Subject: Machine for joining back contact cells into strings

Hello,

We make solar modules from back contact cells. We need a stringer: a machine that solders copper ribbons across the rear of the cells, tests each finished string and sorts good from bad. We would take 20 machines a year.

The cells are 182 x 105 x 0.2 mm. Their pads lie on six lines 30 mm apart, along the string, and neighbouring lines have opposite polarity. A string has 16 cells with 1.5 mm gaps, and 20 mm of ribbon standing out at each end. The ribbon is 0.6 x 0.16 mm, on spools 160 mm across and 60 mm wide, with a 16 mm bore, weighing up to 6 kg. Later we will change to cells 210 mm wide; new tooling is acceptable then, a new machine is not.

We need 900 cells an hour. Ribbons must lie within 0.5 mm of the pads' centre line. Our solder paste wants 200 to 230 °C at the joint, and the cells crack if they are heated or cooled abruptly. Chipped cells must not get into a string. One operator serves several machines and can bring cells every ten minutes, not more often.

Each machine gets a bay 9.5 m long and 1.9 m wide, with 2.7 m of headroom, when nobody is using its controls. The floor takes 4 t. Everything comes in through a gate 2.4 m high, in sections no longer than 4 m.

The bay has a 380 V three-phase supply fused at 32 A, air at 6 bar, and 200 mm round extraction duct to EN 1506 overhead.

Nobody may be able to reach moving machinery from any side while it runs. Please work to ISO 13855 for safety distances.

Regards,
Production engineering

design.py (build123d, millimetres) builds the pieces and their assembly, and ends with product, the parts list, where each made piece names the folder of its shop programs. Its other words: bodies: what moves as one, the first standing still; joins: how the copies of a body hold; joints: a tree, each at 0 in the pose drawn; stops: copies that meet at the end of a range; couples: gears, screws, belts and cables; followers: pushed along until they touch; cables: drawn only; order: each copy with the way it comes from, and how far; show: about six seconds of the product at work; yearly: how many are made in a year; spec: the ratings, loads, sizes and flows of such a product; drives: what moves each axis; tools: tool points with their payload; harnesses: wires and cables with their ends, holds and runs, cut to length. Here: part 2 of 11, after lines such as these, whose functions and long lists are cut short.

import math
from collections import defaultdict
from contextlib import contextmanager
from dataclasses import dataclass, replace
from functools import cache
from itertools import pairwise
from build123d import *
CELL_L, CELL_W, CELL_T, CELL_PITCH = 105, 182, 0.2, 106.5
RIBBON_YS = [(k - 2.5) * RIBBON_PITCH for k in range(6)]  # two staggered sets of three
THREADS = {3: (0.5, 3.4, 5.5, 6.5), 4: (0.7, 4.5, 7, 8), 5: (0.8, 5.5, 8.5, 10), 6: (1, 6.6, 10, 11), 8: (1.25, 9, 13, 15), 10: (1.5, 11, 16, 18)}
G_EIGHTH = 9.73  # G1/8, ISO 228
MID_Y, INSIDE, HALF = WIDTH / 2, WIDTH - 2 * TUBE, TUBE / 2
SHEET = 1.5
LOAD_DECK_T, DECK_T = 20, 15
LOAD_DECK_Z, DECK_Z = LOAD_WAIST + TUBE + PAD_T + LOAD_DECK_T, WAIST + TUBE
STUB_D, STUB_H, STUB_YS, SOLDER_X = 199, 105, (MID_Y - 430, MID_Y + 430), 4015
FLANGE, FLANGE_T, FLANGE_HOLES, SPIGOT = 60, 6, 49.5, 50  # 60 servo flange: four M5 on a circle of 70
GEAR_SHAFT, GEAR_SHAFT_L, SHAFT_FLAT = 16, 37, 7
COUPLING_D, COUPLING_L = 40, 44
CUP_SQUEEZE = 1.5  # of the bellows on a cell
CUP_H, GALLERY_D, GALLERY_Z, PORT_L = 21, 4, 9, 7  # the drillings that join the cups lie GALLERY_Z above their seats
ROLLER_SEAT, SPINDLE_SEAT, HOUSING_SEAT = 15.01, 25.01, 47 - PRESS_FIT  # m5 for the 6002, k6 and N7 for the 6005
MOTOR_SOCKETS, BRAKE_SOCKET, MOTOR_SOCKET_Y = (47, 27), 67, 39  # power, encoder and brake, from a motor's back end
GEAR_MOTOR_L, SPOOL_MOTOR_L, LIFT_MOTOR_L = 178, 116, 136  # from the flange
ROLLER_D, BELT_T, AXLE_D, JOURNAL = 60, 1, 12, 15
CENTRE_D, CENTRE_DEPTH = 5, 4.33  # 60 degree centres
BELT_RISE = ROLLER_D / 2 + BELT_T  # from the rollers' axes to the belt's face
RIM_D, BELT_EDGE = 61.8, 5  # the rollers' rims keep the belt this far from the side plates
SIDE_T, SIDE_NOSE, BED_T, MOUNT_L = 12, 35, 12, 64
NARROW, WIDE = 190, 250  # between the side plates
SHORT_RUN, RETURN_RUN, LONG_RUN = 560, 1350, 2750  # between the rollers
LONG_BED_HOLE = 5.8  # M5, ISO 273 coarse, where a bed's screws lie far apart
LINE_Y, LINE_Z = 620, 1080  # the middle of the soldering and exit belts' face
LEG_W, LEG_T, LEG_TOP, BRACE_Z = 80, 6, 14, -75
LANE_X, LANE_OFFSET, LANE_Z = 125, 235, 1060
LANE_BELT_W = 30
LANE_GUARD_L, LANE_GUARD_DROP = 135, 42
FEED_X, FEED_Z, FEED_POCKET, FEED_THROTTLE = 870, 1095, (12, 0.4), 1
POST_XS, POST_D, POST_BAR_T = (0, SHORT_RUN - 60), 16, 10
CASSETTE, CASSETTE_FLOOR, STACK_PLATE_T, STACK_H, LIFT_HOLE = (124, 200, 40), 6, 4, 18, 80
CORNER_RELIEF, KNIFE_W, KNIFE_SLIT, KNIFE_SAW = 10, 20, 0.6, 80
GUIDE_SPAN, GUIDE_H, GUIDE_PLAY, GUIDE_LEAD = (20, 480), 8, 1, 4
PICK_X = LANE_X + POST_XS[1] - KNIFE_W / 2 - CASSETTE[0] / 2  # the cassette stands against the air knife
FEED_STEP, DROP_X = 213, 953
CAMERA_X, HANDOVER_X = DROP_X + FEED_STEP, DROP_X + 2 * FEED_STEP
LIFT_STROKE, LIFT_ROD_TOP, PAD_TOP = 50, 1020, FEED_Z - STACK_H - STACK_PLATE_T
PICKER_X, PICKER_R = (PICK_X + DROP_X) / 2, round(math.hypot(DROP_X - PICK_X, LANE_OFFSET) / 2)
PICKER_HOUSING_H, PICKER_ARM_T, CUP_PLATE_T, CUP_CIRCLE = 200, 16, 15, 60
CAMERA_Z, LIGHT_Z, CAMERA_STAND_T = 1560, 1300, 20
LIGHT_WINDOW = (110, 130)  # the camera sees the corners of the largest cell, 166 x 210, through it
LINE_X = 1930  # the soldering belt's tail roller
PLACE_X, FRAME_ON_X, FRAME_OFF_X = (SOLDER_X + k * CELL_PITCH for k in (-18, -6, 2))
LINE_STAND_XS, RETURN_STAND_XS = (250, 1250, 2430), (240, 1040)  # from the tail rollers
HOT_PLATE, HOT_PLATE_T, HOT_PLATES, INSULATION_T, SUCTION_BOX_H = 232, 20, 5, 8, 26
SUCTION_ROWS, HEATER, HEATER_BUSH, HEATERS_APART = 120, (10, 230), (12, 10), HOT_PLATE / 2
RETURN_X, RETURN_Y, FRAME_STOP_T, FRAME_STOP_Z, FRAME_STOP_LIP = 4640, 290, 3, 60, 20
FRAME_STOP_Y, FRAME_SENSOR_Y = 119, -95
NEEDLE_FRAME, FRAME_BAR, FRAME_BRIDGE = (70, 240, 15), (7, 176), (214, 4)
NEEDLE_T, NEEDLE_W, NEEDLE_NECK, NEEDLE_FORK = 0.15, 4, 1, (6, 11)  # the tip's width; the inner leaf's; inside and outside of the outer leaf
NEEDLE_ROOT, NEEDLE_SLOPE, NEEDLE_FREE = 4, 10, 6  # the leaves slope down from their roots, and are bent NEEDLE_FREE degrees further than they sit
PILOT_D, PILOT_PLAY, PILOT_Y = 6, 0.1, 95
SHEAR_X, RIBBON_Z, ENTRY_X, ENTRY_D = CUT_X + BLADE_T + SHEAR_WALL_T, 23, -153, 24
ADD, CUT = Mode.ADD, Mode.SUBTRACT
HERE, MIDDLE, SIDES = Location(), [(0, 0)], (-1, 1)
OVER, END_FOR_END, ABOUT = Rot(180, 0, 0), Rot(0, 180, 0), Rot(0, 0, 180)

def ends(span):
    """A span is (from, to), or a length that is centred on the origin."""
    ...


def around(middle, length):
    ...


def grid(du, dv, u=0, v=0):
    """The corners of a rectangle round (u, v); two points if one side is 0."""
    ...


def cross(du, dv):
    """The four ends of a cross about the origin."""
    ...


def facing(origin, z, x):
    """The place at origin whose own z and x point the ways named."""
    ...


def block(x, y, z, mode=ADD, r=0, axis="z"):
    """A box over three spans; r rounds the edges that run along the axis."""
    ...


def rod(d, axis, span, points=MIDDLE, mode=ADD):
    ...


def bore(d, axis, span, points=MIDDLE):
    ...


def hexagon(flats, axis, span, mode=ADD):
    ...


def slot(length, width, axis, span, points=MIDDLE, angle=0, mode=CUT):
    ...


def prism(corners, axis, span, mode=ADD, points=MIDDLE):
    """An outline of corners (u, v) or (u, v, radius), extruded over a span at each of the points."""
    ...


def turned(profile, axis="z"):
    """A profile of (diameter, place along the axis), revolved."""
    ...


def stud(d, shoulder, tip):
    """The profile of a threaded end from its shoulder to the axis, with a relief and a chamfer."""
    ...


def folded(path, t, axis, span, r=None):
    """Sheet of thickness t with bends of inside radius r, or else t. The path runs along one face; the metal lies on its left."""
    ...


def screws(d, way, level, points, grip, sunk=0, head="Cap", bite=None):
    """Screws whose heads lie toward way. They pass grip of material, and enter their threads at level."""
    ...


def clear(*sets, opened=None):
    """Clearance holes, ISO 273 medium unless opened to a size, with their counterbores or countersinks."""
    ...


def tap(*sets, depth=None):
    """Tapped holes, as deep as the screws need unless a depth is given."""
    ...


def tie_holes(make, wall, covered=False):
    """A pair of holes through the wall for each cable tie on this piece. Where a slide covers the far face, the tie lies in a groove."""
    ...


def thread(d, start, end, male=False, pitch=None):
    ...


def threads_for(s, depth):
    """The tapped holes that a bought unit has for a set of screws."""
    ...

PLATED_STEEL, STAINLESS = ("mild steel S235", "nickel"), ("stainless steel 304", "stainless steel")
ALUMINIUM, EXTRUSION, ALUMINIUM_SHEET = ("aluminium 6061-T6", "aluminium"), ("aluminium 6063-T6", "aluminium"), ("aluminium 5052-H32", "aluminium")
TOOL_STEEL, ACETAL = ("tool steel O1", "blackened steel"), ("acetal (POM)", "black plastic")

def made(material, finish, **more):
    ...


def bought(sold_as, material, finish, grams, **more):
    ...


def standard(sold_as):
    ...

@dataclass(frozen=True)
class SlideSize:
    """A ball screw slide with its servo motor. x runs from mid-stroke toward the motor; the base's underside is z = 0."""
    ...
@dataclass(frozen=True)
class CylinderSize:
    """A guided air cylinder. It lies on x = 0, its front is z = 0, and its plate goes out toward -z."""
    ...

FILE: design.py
@dataclass(frozen=True)
class TableSize(CylinderSize):
    """An air slide table: its plate is the end of a table that runs on a preloaded ball guide. The adjuster ends the out stroke short by its setting."""
    moment: float = 0  # that it may carry about its weakest axis, N m
    setting: float = 0
    pistons = 2
    table = 11  # guide and table, on top of the body

    @property
    def sold_as(self):
        return f"air slide table {self.bore} x {self.stroke}, twin cylinder on a preloaded ball guide for {self.moment} N m, with stroke adjuster, push-in ports 4 and two reed switches"

    @property
    def length(self):
        return self.stroke + self.bore + 28

    @property
    def body_screws(self):
        return replace(super().body_screws, sunk=7 + self.table)


LIFT_TABLE, SHIFT_TABLE = TableSize(16, 20, moment=13, setting=1), TableSize(12, 30, wide=46, moment=4.7)
PASTE_SLIDE = SlideSize(60, 42, 200, 10, 100, 60, 30, 4, tuple(grid(180, 40)))
HANDLING_SLIDE = replace(PASTE_SLIDE, stroke=350, lead=20, bearing=(8, 14, 4))
LAMP_SLIDE = SlideSize(86, 62, 100, 10, 400, 80, 46, 6, tuple(grid(140, 60)), True, 6, screw=16)
TRAVERSE_SLIDE = SlideSize(135, 70, 1080, 25, 400, 120, 80, 6, (*grid(1100, 116), *grid(0, 116)), brake=True, base_thread=8, base_depth=18,
                           screw=25, bearing=(20, 32, 7), top_speed=250)  # by calculation slow enough for its brake to stop it within the curtains' distance; to be measured
SHORT_CYLINDER, LIFT_CYLINDER, SHIFT_CYLINDER, CUTTER_CYLINDER = CylinderSize(12, 10), CylinderSize(12, 20), CylinderSize(12, 30), CylinderSize(20, 20, 36, 83, 40, 5)
SLIDE_END, SLIDE_FLOOR = 15, 11
STAND_SCREW = screws(10, "-z", 0, MIDDLE, DECK_T, bite=20)  # from under the deck into what stands on it


def flange_screws(grip):
    """Through a gear motor's flange and grip more, seen from the flange's face."""
    return screws(5, "-z", grip, grid(FLANGE_HOLES, FLANGE_HOLES), FLANGE_T + grip)


def slide_sizes(s):
    """Half the slider's room, the motor's square and length, the screw's height and diameter."""
    motor, length = (40, 82) if s.watts == 100 else (60, 136 if s.brake else 100)
    return (s.stroke + s.slider) / 2, motor, length, motor / 2 + 1, s.screw


def slide_sockets(s):
    """The mouths of the power, encoder and brake sockets, which open toward +y."""
    room, motor, length, axis, _ = slide_sizes(s)
    return [(room + SLIDE_END + motor + length - back, motor / 2 + 8, axis) for back in MOTOR_SOCKETS + (BRAKE_SOCKET,) * s.brake]


def slide_case(s):
    room, motor, length, axis, screw = slide_sizes(s)
    face = room + SLIDE_END + motor
    block(2 * (room + SLIDE_END), s.width, (0, 0.7 * s.height))
    block(2 * room, 0.7 * s.width, (SLIDE_FLOOR, s.height), CUT)
    rod(5, "x", 2 * room, grid(0.7 * s.width, 0, 0, axis))  # ball tracks
    block((room + SLIDE_END, face + length - 18), motor, around(axis, motor), r=4, axis="x")
    block((room + SLIDE_END, face - 6), motor - 12, (5, motor + 1), CUT)  # the coupling's bay
    block((face + length - 18, face + length), motor - 4, around(axis, motor - 4), r=6, axis="x")  # encoder
    for x, y, z in slide_sockets(s):
        block(around(x, 16), (motor / 2, y), around(z, 16))
    bore(screw - 1.9, "x", (-room - 10, face), [(0, axis)])
    if s.bearing:
        bore(s.bearing[1], "x", 2 * (room + s.bearing[2]), [(0, axis)])
    tap(s.base_screws(10), depth=s.base_depth)


def slide_screw(s):
    room, motor, _, axis, screw = slide_sizes(s)
    rod(s.bearing[0] if s.bearing else screw - 2, "x", (-room - 9, room + SLIDE_END + motor - 1), [(0, axis)])
    rod(screw, "x", 2 * room - 0.1, [(0, axis)])
    rod(motor - 18, "x", (room + SLIDE_END + 2, room + SLIDE_END + motor - 8), [(0, axis)])  # coupling


def slide_bearing(s):
    (room, _, _, axis, _), (inside, outside, width) = slide_sizes(s), s.bearing
    span = (room, room + width)
    rod(outside, "x", span, [(0, axis)])
    bore(inside + 0.04, "x", span, [(0, axis)])


def slider(s):
    _, _, _, axis, screw = slide_sizes(s)
    block(s.slider, 0.7 * s.width - 0.4, (SLIDE_FLOOR + 1, s.height))
    block(s.slider - 6, s.width - 4, (0.7 * s.height + 1, s.height), r=3)
    bore(5.1, "x", s.slider, grid(0.7 * s.width, 0, 0, axis))
    bore(screw + 0.2, "x", s.slider, [(0, axis)])
    tap(s.slider_screws(10), depth=12 if s.thread == 4 else 16)


def slide_part(s, part, grams):
    holes = {"case": threads_for(s.base_screws(10), s.base_depth), "slider": threads_for(s.slider_screws(10), 12 if s.thread == 4 else 16)}
    finish = {"case": "black paint", "screw": "ground steel", "bearing": "ground steel", "slider": "steel"}[part]
    return bought(s.sold_as, "steel", finish, grams, **({"threads": holes[part]} if part in holes else {}))


def cylinder_body(c):
    block((0, c.thick), c.wide, (0, c.length), r=2)
    bore(c.bore / 2 + 0.1, "z", (0, c.length - 2), [(c.thick / 2, y) for y in (0, *ends(c.wide - c.bore))])
    for s in SIDES:
        bore(6, "y", (s * c.wide / 2, s * (c.wide / 2 - 1)), c.ports[:2])  # push-in ports; the pair that isn't used is plugged
    clear(c.body_screws)
    tap(c.end_screws)


def cylinder_plate(c):
    block((2, c.thick - 2), c.wide - 2, (-c.plate, -2), r=2)
    rod(c.bore / 2, "z", (-2, c.stroke + c.bore + 15), [(c.thick / 2, y) for y in (0, *ends(c.wide - c.bore))])
    tap(c.plate_screws(5), depth=8)


def table_body(c):
    top, side = c.thick + c.table, c.wide / 2
    block((0, c.thick), c.wide, (0, c.length))
    block((c.thick, c.thick + 6), 15, (0, c.length))  # the guide's rail
    block((c.thick - 6, top), (side, side + 10), (0, 6))
    rod(5, "z", (6, c.length - 8 - c.stroke + c.setting), [(top - 5, side + 5)])  # the stroke adjuster, with its lock nut
    rod(8, "z", (6, 9), [(top - 5, side + 5)])
    bore(c.bore / 2 + 0.1, "z", (0, c.length - 2), grid(0, c.bore - 4, c.thick / 2))
    for s in SIDES:
        bore(6, "y", (s * side, s * (side - 1)), c.ports[:2])
    clear(c.body_screws)
    tap(c.end_screws)


def table_plate(c):
    top, side = c.thick + c.table, c.wide / 2
    block((2, top), c.wide - 2, (-c.plate, -2))
    block((c.thick + 1, top), c.wide - 2, (-2, c.length))
    block((c.thick, c.thick + 6.05), 15.1, (-2, c.length), CUT)
    block((c.thick + 1, top), (side - 1, side + 10), (c.length - 8, c.length))  # meets the adjuster
    rod(c.bore / 2, "z", (-2, c.length - 2), grid(0, c.bore - 4, c.thick / 2))
    clear(c.body_screws.at(HERE, Pos(0, 0, c.stroke)))  # the body's screws are reached at either end of the stroke
    tap(c.plate_screws(5), depth=8)


def cylinder_part(c, part, grams):
    if part == "body":
        return bought(c.sold_as, "aluminium", "aluminium", grams, threads=threads_for(c.end_screws, c.end_screws.depth))
    return bought(c.sold_as, "steel", "nickel", grams, threads=threads_for(c.plate_screws(5), 8))


@slide_part(PASTE_SLIDE, "case", 1900)
def make_paste_slide():
    with BuildPart() as case:
        slide_case(PASTE_SLIDE)
    return case.part


@slide_part(PASTE_SLIDE, "screw", 220)
def make_paste_slide_screw():
    with BuildPart() as screw:
        slide_screw(PASTE_SLIDE)
    return screw.part


@slide_part(PASTE_SLIDE, "slider", 350)
def make_paste_slider():
    with BuildPart() as nut:
        slider(PASTE_SLIDE)
    return nut.part


@slide_part(HANDLING_SLIDE, "case", 2500)
def make_handling_slide():
    with BuildPart() as case:
        slide_case(HANDLING_SLIDE)
    return case.part


@slide_part(HANDLING_SLIDE, "screw", 310)
def make_handling_slide_screw():
    with BuildPart() as screw:
        slide_screw(HANDLING_SLIDE)
    return screw.part


@slide_part(HANDLING_SLIDE, "slider", 350)
def make_handling_slider():
    with BuildPart() as nut:
        slider(HANDLING_SLIDE)
    return nut.part


@slide_part(HANDLING_SLIDE, "bearing", 3)
def make_handling_slide_bearing():
    with BuildPart() as bearing:
        slide_bearing(HANDLING_SLIDE)
    return bearing.part


@slide_part(LAMP_SLIDE, "case", 3900)
def make_lamp_slide():
    with BuildPart() as case:
        slide_case(LAMP_SLIDE)
    return case.part


@slide_part(LAMP_SLIDE, "screw", 450)
def make_lamp_slide_screw():
    with BuildPart() as screw:
        slide_screw(LAMP_SLIDE)
    return screw.part


@slide_part(LAMP_SLIDE, "slider", 900)
def make_lamp_slider():
    with BuildPart() as nut:
        slider(LAMP_SLIDE)
    return nut.part


@slide_part(TRAVERSE_SLIDE, "case", 13900)
def make_traverse_slide():
    with BuildPart() as case:
        slide_case(TRAVERSE_SLIDE)
    return case.part


@slide_part(TRAVERSE_SLIDE, "screw", 4800)
def make_traverse_slide_screw():
    with BuildPart() as screw:
        slide_screw(TRAVERSE_SLIDE)
    return screw.part


@slide_part(TRAVERSE_SLIDE, "slider", 2200)
def make_traverse_slider():
    with BuildPart() as nut:
        slider(TRAVERSE_SLIDE)
    return nut.part


@slide_part(TRAVERSE_SLIDE, "bearing", 18)
def make_traverse_slide_bearing():
    with BuildPart() as bearing:
        slide_bearing(TRAVERSE_SLIDE)
    return bearing.part


@cylinder_part(SHORT_CYLINDER, "body", 140)
def make_short_cylinder():
    with BuildPart() as body:
        cylinder_body(SHORT_CYLINDER)
    return body.part


@cylinder_part(SHORT_CYLINDER, "plate", 100)
def make_short_cylinder_plate():
    with BuildPart() as plate:
        cylinder_plate(SHORT_CYLINDER)
    return plate.part


@cylinder_part(LIFT_CYLINDER, "body", 170)
def make_lift_cylinder():
    with BuildPart() as body:
        cylinder_body(LIFT_CYLINDER)
    return body.part


@cylinder_part(LIFT_CYLINDER, "plate", 110)
def make_lift_cylinder_plate():
    with BuildPart() as plate:
        cylinder_plate(LIFT_CYLINDER)
    return plate.part


@cylinder_part(SHIFT_CYLINDER, "body", 200)
def make_shift_cylinder():
    with BuildPart() as body:
        cylinder_body(SHIFT_CYLINDER)
    return body.part


@cylinder_part(SHIFT_CYLINDER, "plate", 120)
def make_shift_cylinder_plate():
    with BuildPart() as plate:
        cylinder_plate(SHIFT_CYLINDER)
    return plate.part


@cylinder_part(LIFT_TABLE, "body", 400)
def make_lift_table_cylinder():
    with BuildPart() as body:
        table_body(LIFT_TABLE)
    return body.part


@cylinder_part(LIFT_TABLE, "plate", 230)
def make_lift_table():
    with BuildPart() as table:
        table_plate(LIFT_TABLE)
    return table.part


@cylinder_part(SHIFT_TABLE, "body", 240)
def make_shift_table_cylinder():
    with BuildPart() as body:
        table_body(SHIFT_TABLE)
    return body.part


@cylinder_part(SHIFT_TABLE, "plate", 150)
def make_shift_table():
    with BuildPart() as table:
        table_plate(SHIFT_TABLE)
    return table.part


@cylinder_part(CUTTER_CYLINDER, "body", 430)
def make_cutter_cylinder():
    with BuildPart() as body:
        cylinder_body(CUTTER_CYLINDER)
    return body.part


@cylinder_part(CUTTER_CYLINDER, "plate", 260)
def make_cutter_cylinder_plate():
    with BuildPart() as plate:
        cylinder_plate(CUTTER_CYLINDER)
    return plate.part


GEAR_MOTOR = "AC servo motor 400 W with planetary gearbox 60, ratio 5"


def gear_head(length):
    block(FLANGE, FLANGE, (-FLANGE_T, 0), r=4)
    rod(SPIGOT, "z", (0, 7))
    rod(56, "z", (-length, -FLANGE_T))


def motor_body(face, length, sockets=MOTOR_SOCKETS):
    """A 60 motor behind z = face, with room at its corners for the flange's screws, an end cover and its sockets."""
    block(FLANGE, FLANGE, (face - length + 17, face), r=4)
    block(56, 56, (face - length, face - length + 17), r=6)
    bore(11, "z", (face - length, -FLANGE_T), grid(FLANGE_HOLES, FLANGE_HOLES))
    for back in sockets:
        block(18, (FLANGE / 2, MOTOR_SOCKET_Y), around(face - length + back, 16))
    for x, y in grid(FLANGE, FLANGE):
        block(around(x, 10), around(y, 10), (face - length, -FLANGE_T), CUT)


@bought(GEAR_MOTOR, "aluminium and steel", "black paint", 2300)
def make_gear_motor():
    with BuildPart() as motor:
        gear_head(58)
        motor_body(-58, GEAR_MOTOR_L - 58)
        bore(GEAR_SHAFT + 0.1, "z", (-40, 7))
        clear(flange_screws(0))
    return motor.part


@bought(GEAR_MOTOR, "steel", "steel", 120)
def make_gear_motor_shaft():
    with BuildPart() as shaft:
        rod(GEAR_SHAFT, "z", (-40, GEAR_SHAFT_L))
        block((SHAFT_FLAT, GEAR_SHAFT), GEAR_SHAFT, (15, GEAR_SHAFT_L), CUT)
    return shaft.part


def coupling(first, second):
    """Two clamp hubs and a bellows, along z from 0."""
    folds = [(COUPLING_D - 3 - 5 * (k % 2), 14 + 2 * k) for k in range(9)]
    turned([(first, 0), (COUPLING_D, 0), (COUPLING_D, 14), *folds, (COUPLING_D, 30), (COUPLING_D, COUPLING_L), (second, COUPLING_L), (second, 30), (26, 30), (26, 14), (first, 14)])


@bought("bellows coupling with clamp hubs, 10 N m, bores 15 and 16", "aluminium and stainless steel", "aluminium", 90)
def make_roller_coupling():
    with BuildPart() as hubs:
        coupling(JOURNAL, GEAR_SHAFT)
    return hubs.part


def ring(inside, outside, width):
    rod(outside, "z", (0, width))
    bore(inside, "z", (0, width))


@standard("BEARING 6002")
def make_roller_bearing_inner():
    with BuildPart() as race:
        ring(15, 20.4, 9)
    return race.part


@standard("BEARING 6002")
def make_roller_bearing_outer():
    with BuildPart() as race:
        ring(20.5, 32, 9)
    return race.part


@bought("silicone bellows cup 20, M5 stem", "silicone", "white plastic", 4, threads=[thread(5, (0, 0, 0), (0, 0, 4.5), True)])
def make_suction_cup():
    with BuildPart() as cup:
        turned([(2.2, 4.5), (5, 4.5), (5, 0), (9, 0), (9, -7), (18, -11), (10, -15), (20, -CUP_H), (18, -CUP_H), (2.2, -13)])
    return cup.part


@standard("ISO4026 M5x5")
def make_set_screw():
    with BuildPart() as screw:
        turned([(0, -5), (3.8, -5), (5, -4.4), (5, 0), (0, 0)])
        hexagon(2.5, "z", (-2, 0), CUT)
    return screw.part


SENSOR_IN, SENSOR_OUT, SENSOR_PITCH = 19, 15, 1  # barrel M8 x 1, IEC 60947-5-2


def sensor_barrel():
    """It looks toward -z through a wall, on which its lock nut bears at z = 0."""
    turned([(0, -SENSOR_IN), (8, -SENSOR_IN), (8, SENSOR_OUT - 3), (5, SENSOR_OUT), (0, SENSOR_OUT)])
    hexagon(13, "z", (0, 4))


@bought("diffuse light sensor M8, range 30, PNP, 24 V, with lead", "stainless steel", "stainless steel", 20, threads=[thread(8, (0, 0, 0), (0, 0, -SENSOR_IN), True, SENSOR_PITCH)])
def make_light_sensor():
    with BuildPart() as sensor:
        sensor_barrel()
    return sensor.part


@bought("inductive sensor M8 for all metals, range 2, PNP, 24 V, with lead", "brass", "nickel", 20, threads=[thread(8, (0, 0, 0), (0, 0, -SENSOR_IN), True, SENSOR_PITCH)])
def make_proximity_sensor():
    with BuildPart() as sensor:
        sensor_barrel()
    return sensor.part


CAMERA_SIDE, CAMERA_SOCKET = 29, (-20, 0, 20)


def camera_screws(grip):
    return screws(3, "+x", CAMERA_SIDE / 2, grid(20, 0, 0, 20), grip, bite=4)


def camera(lens_d):
    """It looks down from z = 0, and is screwed on by its +x side."""
    block(CAMERA_SIDE, CAMERA_SIDE, (0, 42), r=2)
    turned([(0, 0), (26, 0), (26, -8), (28, -8), (28, -30), (lens_d, -45), (lens_d - 3, -45), (22, -34), (0, -34)])
    block((CAMERA_SOCKET[0], -CAMERA_SIDE / 2), 16, around(CAMERA_SOCKET[2], 16))
    tap(camera_screws(10), depth=7)


# ======================================================================== Conveyor parts
# A conveyor's origin is the middle of its tail roller; x runs toward the head roller.
MOUNT_SCREWS = flange_screws(MOUNT_L)
MOTOR_SEAT = facing((0, SIDE_T + MOUNT_L, 0), "-y", "+x")  # from the inner face of a side plate, at the head roller
LEG_SCREWS = screws(8, "+y", SIDE_T, MIDDLE, LEG_T, bite=10)
LEG_FOOT_SCREWS = screws(8, "+z", 0, grid(0, 160), LEG_T)
LEG_H = LINE_Z - BELT_RISE - DECK_Z  # from the deck to the rollers' axes
AXLE_SCREW = screws(5, "-x", -AXLE_D / 2, [(SIDE_T / 2, 0)], SIDE_NOSE - AXLE_D / 2)  # tensions and tracks the belt
GUARDED_AXLE_SCREW = replace(AXLE_SCREW, grip=AXLE_SCREW.grip + SHEET)
EXIT_AXLE_SCREW = replace(AXLE_SCREW, head="Hexagon")  # behind the cutter, a spanner turns it from the side


def both_sides(inner):
    return Pos(0, inner / 2, 0), Pos(0, -inner / 2, 0) * OVER


def bed_screws(run, count, z=(ROLLER_D - BED_T) / 2):
    """Seen from a side plate."""
    return screws(5, "+y", 0, [(170 + k * (run - 340) / (count - 1), z) for k in range(count)], SIDE_T, head="Button")


def bed_screws_in_place(run, count, inner, z=(ROLLER_D - BED_T) / 2):
    return [bed_screws(run, count, s * z).at(side) for s, side in zip((1, -1), both_sides(inner))]


def side_plate(run, count, geared, z=(ROLLER_D - BED_T) / 2):
    """Its inner face is y = 0. It is alike above and below the rollers' axes, and is turned over for the other side."""
    through = (0, SIDE_T)
    block((-SIDE_NOSE, run + SIDE_NOSE), through, ROLLER_D)
    slot(AXLE_D + 14, AXLE_D + 0.1, "y", through)
    clear(AXLE_SCREW)
    clear(bed_screws(run, count, z), bed_screws(run, count, -z), opened=LONG_BED_HOLE if run > SHORT_RUN else None)
    if geared:
        bore(32, "y", (0, 9), [(run, 0)])  # 6002 seat, H7
        bore(26, "y", through, [(run, 0)])
        tap(MOUNT_SCREWS.at(Pos(run, 0, 0) * MOTOR_SEAT), depth=SIDE_T)
    else:
        bore(AXLE_D + 0.1, "y", through, [(run, 0)])
        bore(THREADS[AXLE_SCREW.d][1], "x", (run, run + SIDE_NOSE), [(SIDE_T / 2, 0)])


def bed(run, count, inner):
    block((SIDE_NOSE, run - SIDE_NOSE), inner, (ROLLER_D / 2 - BED_T, ROLLER_D / 2))
    tap(*bed_screws_in_place(run, count, inner))


def belt(run, width):
    """It is drawn round the rollers open, a new one by the old, and spliced flush where it lies."""
    slot(run + ROLLER_D + 2 * BELT_T, ROLLER_D + 2 * BELT_T, "y", width, [(run / 2, 0)], mode=ADD)
    slot(run + ROLLER_D, ROLLER_D, "y", width, [(run / 2, 0)])


def barrel(h):
    """A roller's face between its two rims."""
    rim = h - BELT_EDGE + 0.2
    return [(RIM_D, 2 - h), (RIM_D, -rim), (ROLLER_D, -rim), (ROLLER_D, rim), (RIM_D, rim), (RIM_D, h - 2)]


def drive_roller(inner):
    h = inner / 2
    turned([(0, -h - 11 + CENTRE_DEPTH), (CENTRE_D, -h - 11), (JOURNAL - 1, -h - 11), (ROLLER_SEAT, -h - 10), (ROLLER_SEAT, -h), (19, -h), (19, 2 - h), *barrel(h), (19, h - 2), (19, h),
            (ROLLER_SEAT, h), (ROLLER_SEAT, h + 31), (JOURNAL - 1, h + 32), (CENTRE_D, h + 32), (0, h + 32 - CENTRE_DEPTH)], "y")


def roller_shell(inner):
    h = inner / 2
    turned([(AXLE_D + 0.1, 0.1 - h), (22, 0.1 - h), (22, 2 - h), *barrel(h), (22, h - 2), (22, h - 0.1), (AXLE_D + 0.1, h - 0.1),
            (AXLE_D + 0.1, h - 20), (ROLLER_D - 4, h - 20), (ROLLER_D - 4, 20 - h), (AXLE_D + 0.1, 20 - h)], "y")


def roller_axle(inner, motor=False):
    rod(AXLE_D, "y", inner + 2 * SIDE_T + 4)
    if motor:
        rod(ROLLER_D - 8, "y", inner - 50)
    bore(5, "x", AXLE_D, grid(inner + SIDE_T, 0))


def roller_part(sold_as, grams, inner=None):
    holes = {"threads": [thread(5, (-AXLE_D / 2, y, 0), (AXLE_D / 2, y, 0)) for y in ends(inner + SIDE_T)]} if inner else {}
    return bought(sold_as, "steel", "zinc steel", grams, **holes)


NARROW_IDLER, WIDE_IDLER = (f"idler roller 60 on ball bearings, {inner} between frames" for inner in (NARROW, WIDE))
NARROW_MOTOR_ROLLER, WIDE_MOTOR_ROLLER = (f"motor roller 60, 24 V 20 W, {inner} between frames" for inner in (NARROW, WIDE))


@roller_part(NARROW_IDLER, 600)
def make_narrow_idler():
    with BuildPart() as shell:
        roller_shell(NARROW)
    return shell.part


@roller_part(NARROW_IDLER, 200, NARROW)
def make_narrow_idler_axle():
    with BuildPart() as axle:
        roller_axle(NARROW)
    return axle.part


@roller_part(NARROW_MOTOR_ROLLER, 600)
def make_narrow_motor_roller():
    with BuildPart() as shell:
        roller_shell(NARROW)
    return shell.part


@roller_part(NARROW_MOTOR_ROLLER, 800, NARROW)
def make_narrow_roller_motor():
    with BuildPart() as axle:
        roller_axle(NARROW, motor=True)
    return axle.part


@roller_part(WIDE_IDLER, 750)
def make_wide_idler():
    with BuildPart() as shell:
        roller_shell(WIDE)
    return shell.part


@roller_part(WIDE_IDLER, 250, WIDE)
def make_wide_idler_axle():
    with BuildPart() as axle:
        roller_axle(WIDE)
    return axle.part


@roller_part(WIDE_MOTOR_ROLLER, 750)
def make_wide_motor_roller():
    with BuildPart() as shell:
        roller_shell(WIDE)
    return shell.part


@roller_part(WIDE_MOTOR_ROLLER, 1000, WIDE)
def make_wide_roller_motor():
    with BuildPart() as axle:
        roller_axle(WIDE, motor=True)
    return axle.part


@made("steel C45", "nickel")
def make_narrow_drive_roller():
    with BuildPart() as roller:
        drive_roller(NARROW)
    return roller.part


@made("steel C45", "nickel")
def make_wide_drive_roller():
    with BuildPart() as roller:
        drive_roller(WIDE)
    return roller.part


@made(*ALUMINIUM)
def make_motor_mount():
    with BuildPart() as mount:
        block(FLANGE, FLANGE, (0, MOUNT_L))
        bore(SPIGOT + 0.03, "z", (0, MOUNT_L))
        slot(44, 20, "y", FLANGE, [(0, MOUNT_L - 26)], 90)  # for the coupling's clamp screws
        clear(MOUNT_SCREWS)
    return mount.part


@made(*PLATED_STEEL)
def make_conveyor_stand():
    y = WIDE / 2 + SIDE_T + LEG_T
    with BuildPart() as stand:
        folded([(-y, LEG_TOP), (-y, -LEG_H), (y, -LEG_H), (y, LEG_TOP)], LEG_T, "x", LEG_W)
        clear(LEG_SCREWS.at(*both_sides(WIDE)).at(HERE, Pos(0, 0, BRACE_Z)), leg_foot_screws(HERE, [0]))
        tie_holes(make_conveyor_stand, LEG_T)
    return stand.part


def leg_foot_screws(conveyor, xs):
    return LEG_FOOT_SCREWS.at(*[conveyor * Pos(x, 0, -LEG_H) for x in xs])


# ======================================================================== Loading section
LANES_AT = [Pos(LANE_X, MID_Y + s * LANE_OFFSET, LANE_Z - BELT_RISE) for s in SIDES]
FEED_AT = Pos(FEED_X, MID_Y, FEED_Z - BELT_RISE)
*POST_BARS_AT, FEED_POSTS_AT = [[Pos(at.position.X + x, at.position.Y, LOAD_DECK_Z) for x in POST_XS] for at in (*LANES_AT, FEED_AT)]
POST_SCREWS, FEED_POST_SCREWS = (screws(6, "-z", bar, grid(0, NARROW + SIDE_T), bar + LOAD_DECK_T) for bar in (POST_BAR_T, 0))
LANE_POST_H, FEED_POST_H = (z - BELT_T - ROLLER_D - LOAD_DECK_Z for z in (LANE_Z - POST_BAR_T, FEED_Z))
UNDER_LOAD_DECK = LOAD_DECK_Z - LOAD_DECK_T
LIFTS_AT = [Pos(PICK_X, MID_Y + s * LANE_OFFSET, UNDER_LOAD_DECK) for s in SIDES]
LIFT_SCREWS = screws(6, "-z", 0, grid(0, 60), 8)
GUIDE_Y = (CASSETTE[1] + GUIDE_PLAY - NARROW) / 2  # from a lane side's inner face
KNIFE_H = FEED_Z - LANE_Z + 10

KNIFE_SLIT_Z = FEED_Z - LANE_Z + BELT_T - 1
KNIFE_SENSORS = [(48, KNIFE_SLIT_Z), (-78, 16)]  # one sees the top cell, the other the cassette
KNIFE_SCREWS = screws(6, "+z", 0, grid(0, NARROW + SIDE_T), KNIFE_H - 8, sunk=8)
PICKER_ANGLE = math.degrees(math.atan2(LANE_OFFSET, PICK_X - DROP_X)) - 90  # parked halfway from the stack to the belt
PICKERS_AT = [Pos(PICKER_X, MID_Y + s * LANE_OFFSET / 2, UNDER_LOAD_DECK) for s in SIDES]  # the gear motors' flanges
PICKER_SCREWS = flange_screws(LOAD_DECK_T)
PICKER_FRONT = FEED_Z - CUP_SQUEEZE + LIFT_CYLINDER.stroke + CUP_H + CUP_PLATE_T + LIFT_CYLINDER.plate - UNDER_LOAD_DECK
PICKER_CYLINDER_AT = Pos(PICKER_R - LIFT_CYLINDER.thick / 2, 0, PICKER_FRONT)
SPINDLE_TOP, SPINDLE_BEARING, SPINDLE_SET_Z = PICKER_FRONT + LIFT_CYLINDER.seat - PICKER_ARM_T / 2, LOAD_DECK_T + PICKER_HOUSING_H, 30
PICKER_ARM_SCREWS = screws(6, "+z", SPINDLE_TOP, grid(28, 0), PICKER_ARM_T)
CAMERA_STAND_AT = Pos(CAMERA_X, MID_Y, LOAD_DECK_Z)
CAMERA_STAND_MID = (CAMERA_SIDE + CAMERA_STAND_T) / 2
CAMERA_STAND_SCREWS = screws(8, "-z", 0, grid(0, 60, CAMERA_STAND_MID, 200), LOAD_DECK_T, bite=15)
LIGHT_SCREWS = screws(5, "-z", LIGHT_Z - LOAD_DECK_Z, grid(0, 30, CAMERA_STAND_MID, 95), 16)


def post_holes():
    for s in SIDES:
        bore(6, "z", (s * ROLLER_D / 2, s * (ROLLER_D / 2 - 14)), [(x, SIDE_T / 2) for x in POST_XS])


def conveyor_post(top):
    turned([(0, 14), (6, 14), (6, 0), (POST_D, 0), (POST_D, top), *stud(6, top, top + 10)])


def post_thread(top):
    return [thread(6, (0, 0, top), (0, 0, top + 10), True), thread(6, (0, 0, 0), (0, 0, 14))]


POST_THREADS = [thread(6, (x, SIDE_T / 2, s * ROLLER_D / 2), (x, SIDE_T / 2, s * (ROLLER_D / 2 - 14))) for x in POST_XS for s in SIDES]


@made("aluminium 6061-T6", "dark grey anodised", threads=POST_THREADS)
def make_lane_side():
    top = ROLLER_D / 2 + GUIDE_H
    with BuildPart() as side:
        side_plate(SHORT_RUN, 2, False)
        for s in SIDES:  # the rib that guides the cassette, with a lead-in for setting it down
            prism([(GUIDE_Y, s * ROLLER_D / 2), (SIDE_T, s * ROLLER_D / 2), (SIDE_T, s * top), (GUIDE_Y + GUIDE_LEAD, s * top), (GUIDE_Y, s * (top - GUIDE_LEAD))], "x", GUIDE_SPAN)
            bore(2 * GUIDE_H, "y", (0, SIDE_T), [(x, s * top) for x in GUIDE_SPAN])
        post_holes()
    return side.part


@made(*ALUMINIUM, threads=POST_THREADS)
def make_feed_side():
    with BuildPart() as side:
        side_plate(SHORT_RUN, 2, True)
        post_holes()
        slot(26, 14, "y", (0, SIDE_T), grid(0, ROLLER_D, SHORT_RUN / 2), 90)  # for the vacuum fitting
    return side.part


@made("steel DC01", "dark grey paint")
def make_lane_guard():
    nose, y = -SIDE_NOSE, NARROW / 2 + SIDE_T + 4
    with BuildPart() as guard:
        folded([(nose + LANE_GUARD_L, -y), (nose, -y), (nose, y), (nose + LANE_GUARD_L, y)], SHEET, "z", (-LANE_GUARD_DROP, ROLLER_D / 2))
        block((nose - SHEET, nose), CASSETTE[1], (0, ROLLER_D / 2 + GUIDE_H), r=4, axis="x")  # stops the empty cassette
        clear(GUARDED_AXLE_SCREW.at(*both_sides(NARROW)))
    return guard.part


@made(*ALUMINIUM)
def make_lane_bed():
    with BuildPart() as plate:
        bed(SHORT_RUN, 2, NARROW)
        bore(LIFT_HOLE, "z", ROLLER_D, [(PICK_X - LANE_X, 0)])
    return plate.part


@made(*ALUMINIUM)
def make_feed_bed():
    top, port = ROLLER_D / 2, (ROLLER_D - BED_T) / 2
    with BuildPart() as plate:
        bed(SHORT_RUN, 2, NARROW)
        slot(SHORT_RUN - 90, 6, "z", (top - 2, top), grid(0, 80, SHORT_RUN / 2))  # vacuum grooves under the belt's holes
        slot(150, 6, "z", (top - 2, top), [(SHORT_RUN / 2, 0)], 90)
        bore(3, "y", (70, NARROW / 2), [(SHORT_RUN / 2, port)])
        bore(5, "y", (NARROW / 2 - 7, NARROW / 2), [(SHORT_RUN / 2, port)])  # M5 hose fitting
        bore(4, "z", (port - 2, top), [(SHORT_RUN / 2, 70)])
    return plate.part


@made("stainless steel 303", "stainless steel", threads=post_thread(LANE_POST_H))
def make_lane_post():
    with BuildPart() as post:
        conveyor_post(LANE_POST_H)
    return post.part


@made("stainless steel 303", "stainless steel", threads=post_thread(FEED_POST_H))
def make_feed_post():
    with BuildPart() as post:
        conveyor_post(FEED_POST_H)
    return post.part


@made("aluminium 6061-T6", "dark grey anodised")
def make_post_bar():
    with BuildPart() as bar:
        block(40, NARROW + 50, (0, POST_BAR_T), r=4)
        clear(POST_SCREWS)
    return bar.part


@bought("polyurethane flat belt 30 x 1 x 1310, open, ends cut for a finger splice on the conveyor", "rubber PU", "black rubber", 45)
def make_lane_belt():
    with BuildPart() as loop:
        belt(SHORT_RUN, LANE_BELT_W)
    return loop.part


@bought("polyurethane belt 180 x 1 x 1310 with suction pockets, open, ends cut for a finger splice on the conveyor", "rubber PU", "white plastic", 270)
def make_feed_belt():
    with BuildPart() as loop:
        belt(SHORT_RUN, NARROW - 2 * BELT_EDGE)
        pockets = [p for x in range(20, SHORT_RUN, 40) for p in grid(0, 80, x)]
        bore(FEED_THROTTLE, "z", 2 * BELT_RISE, pockets)  # so small that the open ones don't spoil the vacuum
        for s in SIDES:
            bore(FEED_POCKET[0], "z", (s * BELT_RISE, s * (BELT_RISE - FEED_POCKET[1])), pockets)
    return loop.part


@made(*ACETAL)
def make_cassette():
    length, width, height = CASSETTE
    with BuildPart() as tray:
        block(length, width, (0, height), r=5)
        block(CELL_L + 1, CELL_W + 1, (CASSETTE_FLOOR, height), CUT)
        bore(CORNER_RELIEF, "z", (CASSETTE_FLOOR, height), grid(CELL_L - 5, CELL_W - 5))  # for the square corners of cut cells
        block(length, CELL_W - 50, (CASSETTE_FLOOR + 6, height), CUT)  # open to the air knife
        bore(LIFT_HOLE, "z", (0, CASSETTE_FLOOR))
    return tray.part


@made(*ALUMINIUM_SHEET)
def make_stack_plate():
    with BuildPart() as plate:
        block(CELL_L + 0.6, CELL_W + 0.6, (0, STACK_PLATE_T), r=5)  # the cassette's loose floor, which the lift raises
    return plate.part


def cells(height, xs=(0,)):
    x, y, c = CELL_L / 2, CELL_W / 2, 4
    prism([(c - x, -y), (x - c, -y), (x, c - y), (x, y - c), (x - c, y), (c - x, y), (-x, y - c), (-x, c - y)], "z", (0, height), points=[(at, 0) for at in xs])


@bought("stack of 90 back contact cells 182 x 105", "silicon", "#16204a paint", 790, prop=True)
def make_cell_stack():
    with BuildPart() as stack:
        cells(STACK_H)
    return stack.part


@bought("back contact cell 182 x 105", "silicon", "#16204a paint", 9, prop=True)
def make_solar_cell():
    with BuildPart() as cell:
        cells(CELL_T)
    return cell.part


@made(*ALUMINIUM)
def make_air_knife():
    with BuildPart() as knife:
        block(KNIFE_W, NARROW + 2 * SIDE_T + 8, (0, KNIFE_H))
        block(KNIFE_W, NARROW, (0, 4), CUT)  # over the belts
        bore(KNIFE_SAW, "z", around(KNIFE_SLIT_Z, KNIFE_SLIT), [(-KNIFE_SAW / 2, 0)])  # a sawn slit fans the air over the stack's edge
        bore(G_EIGHTH, "x", (3, KNIFE_W / 2), [(0, KNIFE_SLIT_Z)])
        bore(8.8, "x", (-2, 3), [(0, KNIFE_SLIT_Z)])
        bore(8, "x", KNIFE_W, KNIFE_SENSORS)
        clear(KNIFE_SCREWS)
    return knife.part


STACK_LIFT = "electric cylinder 42, stroke 50, 150 N, self-locking lead screw, stepper motor 24 V"


@bought(STACK_LIFT, "aluminium", "aluminium", 900)
def make_stack_lift():
    with BuildPart() as body:
        block(42, 76, (-8, 0), r=4)
        block(42, 42, (-150, -8), r=4)
        block(40, 40, (-200, -150), r=6)
        bore(16.1, "z", (-110, 0))
        clear(LIFT_SCREWS)
    return body.part


LIFT_ROD_L = LIFT_ROD_TOP - UNDER_LOAD_DECK


@bought(STACK_LIFT, "stainless steel", "stainless steel", 220, threads=[thread(8, (0, 0, LIFT_ROD_L), (0, 0, LIFT_ROD_L - 16))])
def make_stack_lift_rod():
    with BuildPart() as ram:
        rod(16, "z", (LIFT_STROKE - STACK_H - 110, LIFT_ROD_L))
        bore(8, "z", (LIFT_ROD_L - 16, LIFT_ROD_L))
    return ram.part


@made(*ALUMINIUM, threads=[thread(8, (0, 0, 0), (0, 0, -12), True)])
def make_lift_pad():
    top = PAD_TOP - LIFT_ROD_TOP
    with BuildPart() as pad:
        turned([(0, top), (66, top), (68, top - 1), (68, top - 6), (20, top - 6), (20, 0), *stud(8, 0, -12)])
    return pad.part


@made(*ALUMINIUM)
def make_picker_housing():
    with BuildPart() as housing:
        block(FLANGE, FLANGE, (LOAD_DECK_T, SPINDLE_BEARING), r=4)
        bore(40, "z", (LOAD_DECK_T, SPINDLE_BEARING))
        bore(42, "z", (LOAD_DECK_T, LOAD_DECK_T + PICKER_HOUSING_H / 2))
        bore(HOUSING_SEAT, "z", (SPINDLE_BEARING - 12, SPINDLE_BEARING))
        bore(10, "x", FLANGE, [(0, SPINDLE_SET_Z)])  # reaches the set screw
        tap(PICKER_SCREWS)
    return housing.part


@standard("BEARING 6005")
def make_picker_bearing_inner():
    with BuildPart() as race:
        ring(25, 32, 12)
    return race.part


@standard("BEARING 6005")
def make_picker_bearing_outer():
    with BuildPart() as race:
        ring(32.1, 47, 12)
    return race.part


@made("steel C45", "nickel")
def make_picker_spindle():
    with BuildPart() as spindle:
        turned([(0, GEAR_SHAFT_L + 1), (GEAR_SHAFT + 0.02, GEAR_SHAFT_L + 1), (GEAR_SHAFT + 0.02, 10), (24, 10), (24, SPINDLE_BEARING - 16), (SPINDLE_SEAT, SPINDLE_BEARING - 14),
                (SPINDLE_SEAT, SPINDLE_BEARING), (31, SPINDLE_BEARING), (31, SPINDLE_TOP - 16), (44, SPINDLE_TOP - 16), (44, SPINDLE_TOP), (0, SPINDLE_TOP)])
        bore(5, "x", (0, 13), [(0, SPINDLE_SET_Z)])
        tap(PICKER_ARM_SCREWS)
    return spindle.part


@made(*ALUMINIUM)
def make_picker_arm():
    tip = PICKER_R - LIFT_CYLINDER.thick / 2
    with BuildPart() as arm:
        prism([(-24, -22, 20), (tip, -22), (tip, 22), (-24, 22, 20)], "z", (0, PICKER_ARM_T))
        slot(tip - 60, 24, "z", (0, PICKER_ARM_T), [(tip / 2 + 6, 0)])
        clear(PICKER_ARM_SCREWS.at(Pos(0, 0, -SPINDLE_TOP)))
        tap(LIFT_CYLINDER.body_screws.at(Pos(0, 0, -SPINDLE_TOP) * PICKER_CYLINDER_AT))
    return arm.part


CUP_PLATE_AT = Pos(LIFT_CYLINDER.thick / 2, 0, -LIFT_CYLINDER.plate - CUP_PLATE_T) * Rot(0, 0, 45)
CUP_PLATE = CUP_CIRCLE + 24


def cup_galleries(size, cups, z):
    """Four M5 cup seats in the face z, and two crossed drillings that join them. These end in M5 ports at +x and +y, for a hose fitting or a plug."""
    bore(5, "z", (z, z + 6), cross(*cups))
    bore(3, "z", (z, z + GALLERY_Z), cross(*cups))
    for axis, length, apart in zip("xy", size, cups):
        bore(GALLERY_D, axis, (-apart / 2 - 3, length / 2), [(0, z + GALLERY_Z)])
        bore(5, axis, (length / 2 - PORT_L, length / 2), [(0, z + GALLERY_Z)])


@made(*ALUMINIUM)
def make_picker_cup_plate():
    with BuildPart() as plate:
        block(CUP_PLATE, CUP_PLATE, (0, CUP_PLATE_T), r=30)
        cup_galleries((CUP_PLATE, CUP_PLATE), (CUP_CIRCLE, CUP_CIRCLE), 0)
        clear(LIFT_CYLINDER.plate_screws(CUP_PLATE_T).seen_from(CUP_PLATE_AT))
    return plate.part


@made(*ALUMINIUM)
def make_camera_stand():
    light, eye = LIGHT_Z - LOAD_DECK_Z, CAMERA_Z - LOAD_DECK_Z
    with BuildPart() as stand:
        prism([(150, 0), (250, 0), (210, eye + 45, 20), (-20, eye + 45), (-20, eye), (150, eye, 20), (150, light + 35, 10), (65, light + 25), (65, light), (150, light, 10)],
              "x", around(CAMERA_STAND_MID, CAMERA_STAND_T))
        tap(CAMERA_STAND_SCREWS, LIGHT_SCREWS)
        clear(camera_screws(CAMERA_STAND_T).at(Pos(0, 0, eye)))
        tie_holes(make_camera_stand, CAMERA_STAND_T)
    return stand.part


@bought("area camera 12 MP with 16 mm lens, GigE with PoE, 4 W", "aluminium", "black paint", 190, threads=threads_for(camera_screws(10), 7))
def make_cell_camera():
    with BuildPart() as body:
        camera(32)
    return body.part


@bought("flat LED light 180 x 240 with a camera hole, 24 V 20 W", "aluminium", "black paint", 850)
def make_cell_light():
    with BuildPart() as light:
        block(180, 240, (-16, 0), r=6)
        block(*LIGHT_WINDOW, (-16, 0), CUT, 10)
        clear(LIGHT_SCREWS.at(Pos(0, 0, LOAD_DECK_Z - LIGHT_Z)))
    return light.part


# ======================================================================== Soldering belt and frame return
LINE_AT, RETURN_AT = Pos(LINE_X, LINE_Y, LINE_Z - BELT_RISE), Pos(RETURN_X, RETURN_Y, LINE_Z - BELT_RISE) * ABOUT
HOT_XS = [SOLDER_X - LINE_X + (k - HOT_PLATES // 2) * HOT_PLATE for k in range(HOT_PLATES)]
HEATER_XS = [x for middle in HOT_XS for x in around(middle, HEATERS_APART)]
TABLE_SPAN = (40, HOT_XS[-1] + HOT_PLATE / 2)
COLD_SPAN = (TABLE_SPAN[0], HOT_XS[0] - HOT_PLATE / 2 - 1)
PLATE_Z = ROLLER_D / 2 - HOT_PLATE_T
BOX_TOP = PLATE_Z - INSULATION_T
BOX_SCREW_Z, SUCTION_PORT_X, SUCTION_PORT = BOX_TOP - SUCTION_BOX_H / 2, 420, (60, 16)
SUCTION_HOSE, SPIGOT_FLANGE, SPIGOT_L = 32, 20, 45
SPIGOT_SCREWS = screws(5, "+y", SIDE_T, grid(84, 0, SUCTION_PORT_X), SPIGOT_FLANGE)
HOT_PLATE_SCREWS = screws(5, "+z", -INSULATION_T, [(s * 90, s * (WIDE / 2 - 11)) for s in SIDES], HOT_PLATE_T + INSULATION_T - 6, sunk=6)
COLD_PLATE_SCREWS = HOT_PLATE_SCREWS.at(*[Pos(x, 0) for x in (COLD_SPAN[0] + 300, COLD_SPAN[1] - 300)])
TABLE_SCREWS = [COLD_PLATE_SCREWS.at(Pos(0, 0, PLATE_Z)), HOT_PLATE_SCREWS.at(*[Pos(x, 0, PLATE_Z) for x in HOT_XS])]
HEATER_BORES, HEATER_SEAT = grid(HEATERS_APART, 0, 0, HOT_PLATE_T / 2), WIDE / 2 - 2  # the heaters screw into the plates' rear edge
FRAME_STOP_X = FRAME_ON_X - NEEDLE_FRAME[0] / 2 - 0.2 - (RETURN_X - RETURN_RUN)  # from the return's motor roller, toward its idler
FRAME_STOP_SCREW = replace(AXLE_SCREW, grip=AXLE_SCREW.grip + FRAME_STOP_T)
FRAME_SENSOR_AT = facing((FRAME_STOP_X - SENSOR_IN - 1, FRAME_SENSOR_Y, BELT_RISE + 9), "-x", "+y")
COLD_PORT_XS = [COLD_SPAN[0] + 120 + k * 240 for k in range(6)]


def suction_grooves(span, port_xs):
    slot(span[1] - span[0] - 12, 5, "z", (HOT_PLATE_T - 1.5, HOT_PLATE_T), grid(0, SUCTION_ROWS, sum(span) / 2))
    bore(4, "z", (0, HOT_PLATE_T), [p for x in port_xs for p in grid(0, SUCTION_ROWS, x)])


def stand_holes(xs):
    tap(LEG_SCREWS.at(*[Pos(x, 0) for x in xs]), depth=SIDE_T)


@made(*ALUMINIUM)
def make_soldering_side():
    with BuildPart() as side:
        side_plate(LONG_RUN, 3, True, BOX_SCREW_Z)
        stand_holes(LINE_STAND_XS)
        bore(HEATER_BUSH[0] + 2, "y", (0, SIDE_T), [p for x in HEATER_XS for p in grid(0, 2 * PLATE_Z + HOT_PLATE_T, x)])
        slot(*SUCTION_PORT, "y", (0, SIDE_T), [(SUCTION_PORT_X, BOX_SCREW_Z)])  # at the rear it joins the spigot to the suction box
        tap(SPIGOT_SCREWS, depth=SIDE_T)
        for fixing, x in ((RIBBON_TABLE_SCREWS, SHEAR_X), (TAIL_GUIDE_SCREWS, TAIL_GUIDE_X)):
            tap(fixing.at(*[side.inverse() * Pos(x - LINE_X, 0, BELT_RISE) for side in both_sides(WIDE)]))
    return side.part


@made(*ALUMINIUM)
def make_suction_box():
    with BuildPart() as box:
        block(TABLE_SPAN, WIDE, (BOX_TOP - SUCTION_BOX_H, BOX_TOP))
        block((TABLE_SPAN[0] + 15, TABLE_SPAN[1] - 15), SUCTION_ROWS + 30, (BOX_TOP - SUCTION_BOX_H + 4, BOX_TOP), CUT, 12)
        slot(*SUCTION_PORT, "y", (0, WIDE / 2), [(SUCTION_PORT_X, BOX_SCREW_Z)])  # to the blower
        tap(*TABLE_SCREWS, *bed_screws_in_place(LONG_RUN, 3, WIDE, BOX_SCREW_Z))
    return box.part


@made(*ALUMINIUM)
def make_suction_spigot():
    middle = [(SUCTION_PORT_X, 0)]
    with BuildPart() as spigot:
        block(around(SUCTION_PORT_X, 100), (SIDE_T, SIDE_T + SPIGOT_FLANGE), 50, r=5, axis="y")
        rod(SUCTION_HOSE, "y", (SIDE_T, SIDE_T + SPIGOT_L), middle)  # takes a 32 hose
        block(around(SUCTION_PORT_X, SUCTION_PORT[0]), (SIDE_T, SIDE_T + 14), SUCTION_PORT[1] - 2 * BOX_SCREW_Z, CUT, 8, "y")
        bore(SUCTION_HOSE - 5, "y", (SIDE_T, SIDE_T + SPIGOT_L), middle)
        clear(SPIGOT_SCREWS)
    return spigot.part


@made("G10 laminate", "#b9c08a plastic")  # glass epoxy of heat class H, EP GC 308
def make_insulating_board():
    """It doesn't creep under the screws, and when hot it grows as much as the cooler box under it."""
    with BuildPart() as board:
        block(TABLE_SPAN, WIDE - 4, (BOX_TOP, PLATE_Z))
        bore(8, "z", (BOX_TOP, PLATE_Z), [p for x in COLD_PORT_XS + [x - 30 for x in HOT_XS] for p in grid(0, SUCTION_ROWS, x)])
        clear(*TABLE_SCREWS, opened=LONG_BED_HOLE)
    return board.part


@made("aluminium 6061-T6", "dark grey anodised")
def make_vacuum_plate():
    with BuildPart() as plate:
        block(COLD_SPAN, WIDE - 4, (0, HOT_PLATE_T))
        suction_grooves(COLD_SPAN, COLD_PORT_XS)
        clear(COLD_PLATE_SCREWS)
    return plate.part


@made("aluminium 6061-T6", "dark grey anodised")
def make_heated_plate():
    with BuildPart() as plate:
        block(HOT_PLATE - 2, WIDE - 4, (0, HOT_PLATE_T))
        suction_grooves(ends(HOT_PLATE - 2), [-30])
        bore(HEATER[0], "y", WIDE, HEATER_BORES)  # H7
        bore(HEATER_BUSH[0], "y", (HEATER_SEAT - HEATER_BUSH[1] - 4, HEATER_SEAT), HEATER_BORES)
        clear(HOT_PLATE_SCREWS)
    return plate.part


@bought("cartridge heater 10 x 230 with M12 bush and type K thermocouple, 230 V 450 W", "stainless steel", "stainless steel", 115,
        threads=[thread(HEATER_BUSH[0], (0, HEATER_SEAT, 0), (0, HEATER_SEAT - HEATER_BUSH[1], 0), True, 1.75)])
def make_plate_heater():
    with BuildPart() as heater:
        rod(HEATER[0] - 0.04, "y", HEATER[1])
        rod(HEATER_BUSH[0], "y", (HEATER_SEAT - HEATER_BUSH[1], HEATER_SEAT))
        rod(HEATER_BUSH[0] + 1, "y", (HEATER_SEAT, WIDE / 2 + SIDE_T - 1))
        hexagon(11, "y", (WIDE / 2 + SIDE_T - 1, WIDE / 2 + SIDE_T + 8))
    return heater.part


@bought("perforated PTFE glass belt 240 x 1 x 5690, open, ends cut for a heat splice on the conveyor", "PTFE-coated glass fabric", "#8a6a42 plastic", 2300, flexible=True)
def make_soldering_belt():
    with BuildPart() as loop:
        belt(LONG_RUN, WIDE - 2 * BELT_EDGE)
        bore(4, "z", 2 * BELT_RISE, [p for x in range(25, LONG_RUN, 100) for p in grid(0, SUCTION_ROWS, x)])
    return loop.part


@made(*ALUMINIUM)
def make_return_side():
    with BuildPart() as side:
        side_plate(RETURN_RUN, 2, False)
        stand_holes(RETURN_STAND_XS)
    return side.part


@made(*ALUMINIUM)
def make_return_bed():
    with BuildPart() as plate:
        bed(RETURN_RUN, 2, WIDE)
    return plate.part


@bought("PTFE glass belt 240 x 1 x 2890, open, ends cut for a heat splice on the conveyor", "PTFE-coated glass fabric", "#8a6a42 plastic", 1200, flexible=True)
def make_return_belt():
    with BuildPart() as loop:
        belt(RETURN_RUN, WIDE - 2 * BELT_EDGE)
    return loop.part


@made(*PLATED_STEEL)
def make_frame_stop():
    """Covers the return's motor roller. Two lips stop each frame under the setter, and a third carries the sensor that reports it."""
    x, y, z = FRAME_SENSOR_AT.position
    with BuildPart() as stop:
        folded([(-SIDE_NOSE, -12), (-SIDE_NOSE, FRAME_STOP_Z), (x - 12, FRAME_STOP_Z)], FRAME_STOP_T, "y", WIDE + 2 * SIDE_T + 6)
        for reach, span in ((x, around(y, FRAME_STOP_LIP)), *[(FRAME_STOP_X - FRAME_STOP_T, around(s * FRAME_STOP_Y, FRAME_STOP_LIP)) for s in SIDES]):
            folded([(0, FRAME_STOP_Z), (reach, FRAME_STOP_Z), (reach, BELT_RISE + 2)], FRAME_STOP_T, "y", span)
        bore(8, "x", (x, x + FRAME_STOP_T), [(y, z)])
        clear(FRAME_STOP_SCREW.at(*both_sides(WIDE)))
        tie_holes(make_frame_stop, FRAME_STOP_T)
    return stop.part


@made("stainless steel 430", "stainless steel")
def make_needle_frame():
    """Two feet and a bar between them. Its 5 N of weight are twice what the needles push back with."""
    length, width, height = NEEDLE_FRAME
    with BuildPart() as frame:
        block(length, width, (0, height), r=3)
        for s in SIDES:
            block((s * FRAME_BAR[0] / 2, s * length), FRAME_BAR[1], (0, height), CUT, 8)  # the lamps shine past the bar
        block(length, FRAME_BRIDGE[0], (0, FRAME_BRIDGE[1]), CUT)  # bridges the widest cell
        bore(PILOT_D + PILOT_PLAY, "z", (0, height), [(0, PILOT_Y)])  # for the handlers' pilots; the slot lets a hot frame be longer
        slot(PILOT_D + 2, PILOT_D + PILOT_PLAY, "z", (0, height), [(0, -PILOT_Y)], 90)
    return frame.part


def needle_leaves(reach, width):
    """On each ribbon's line, a leaf from the spine and a leg that stands on the ribbon at reach."""
    knee, tip = -(reach - NEEDLE_ROOT) * math.tan(math.radians(NEEDLE_SLOPE)), CELL_T + 0.2 - NEEDLE_FRAME[2]
    for y in RIBBON_YS:
        folded([(0, 0), (NEEDLE_ROOT, 0), (reach, knee), (reach, tip)], NEEDLE_T, "y", around(y, width), 4 * NEEDLE_T)
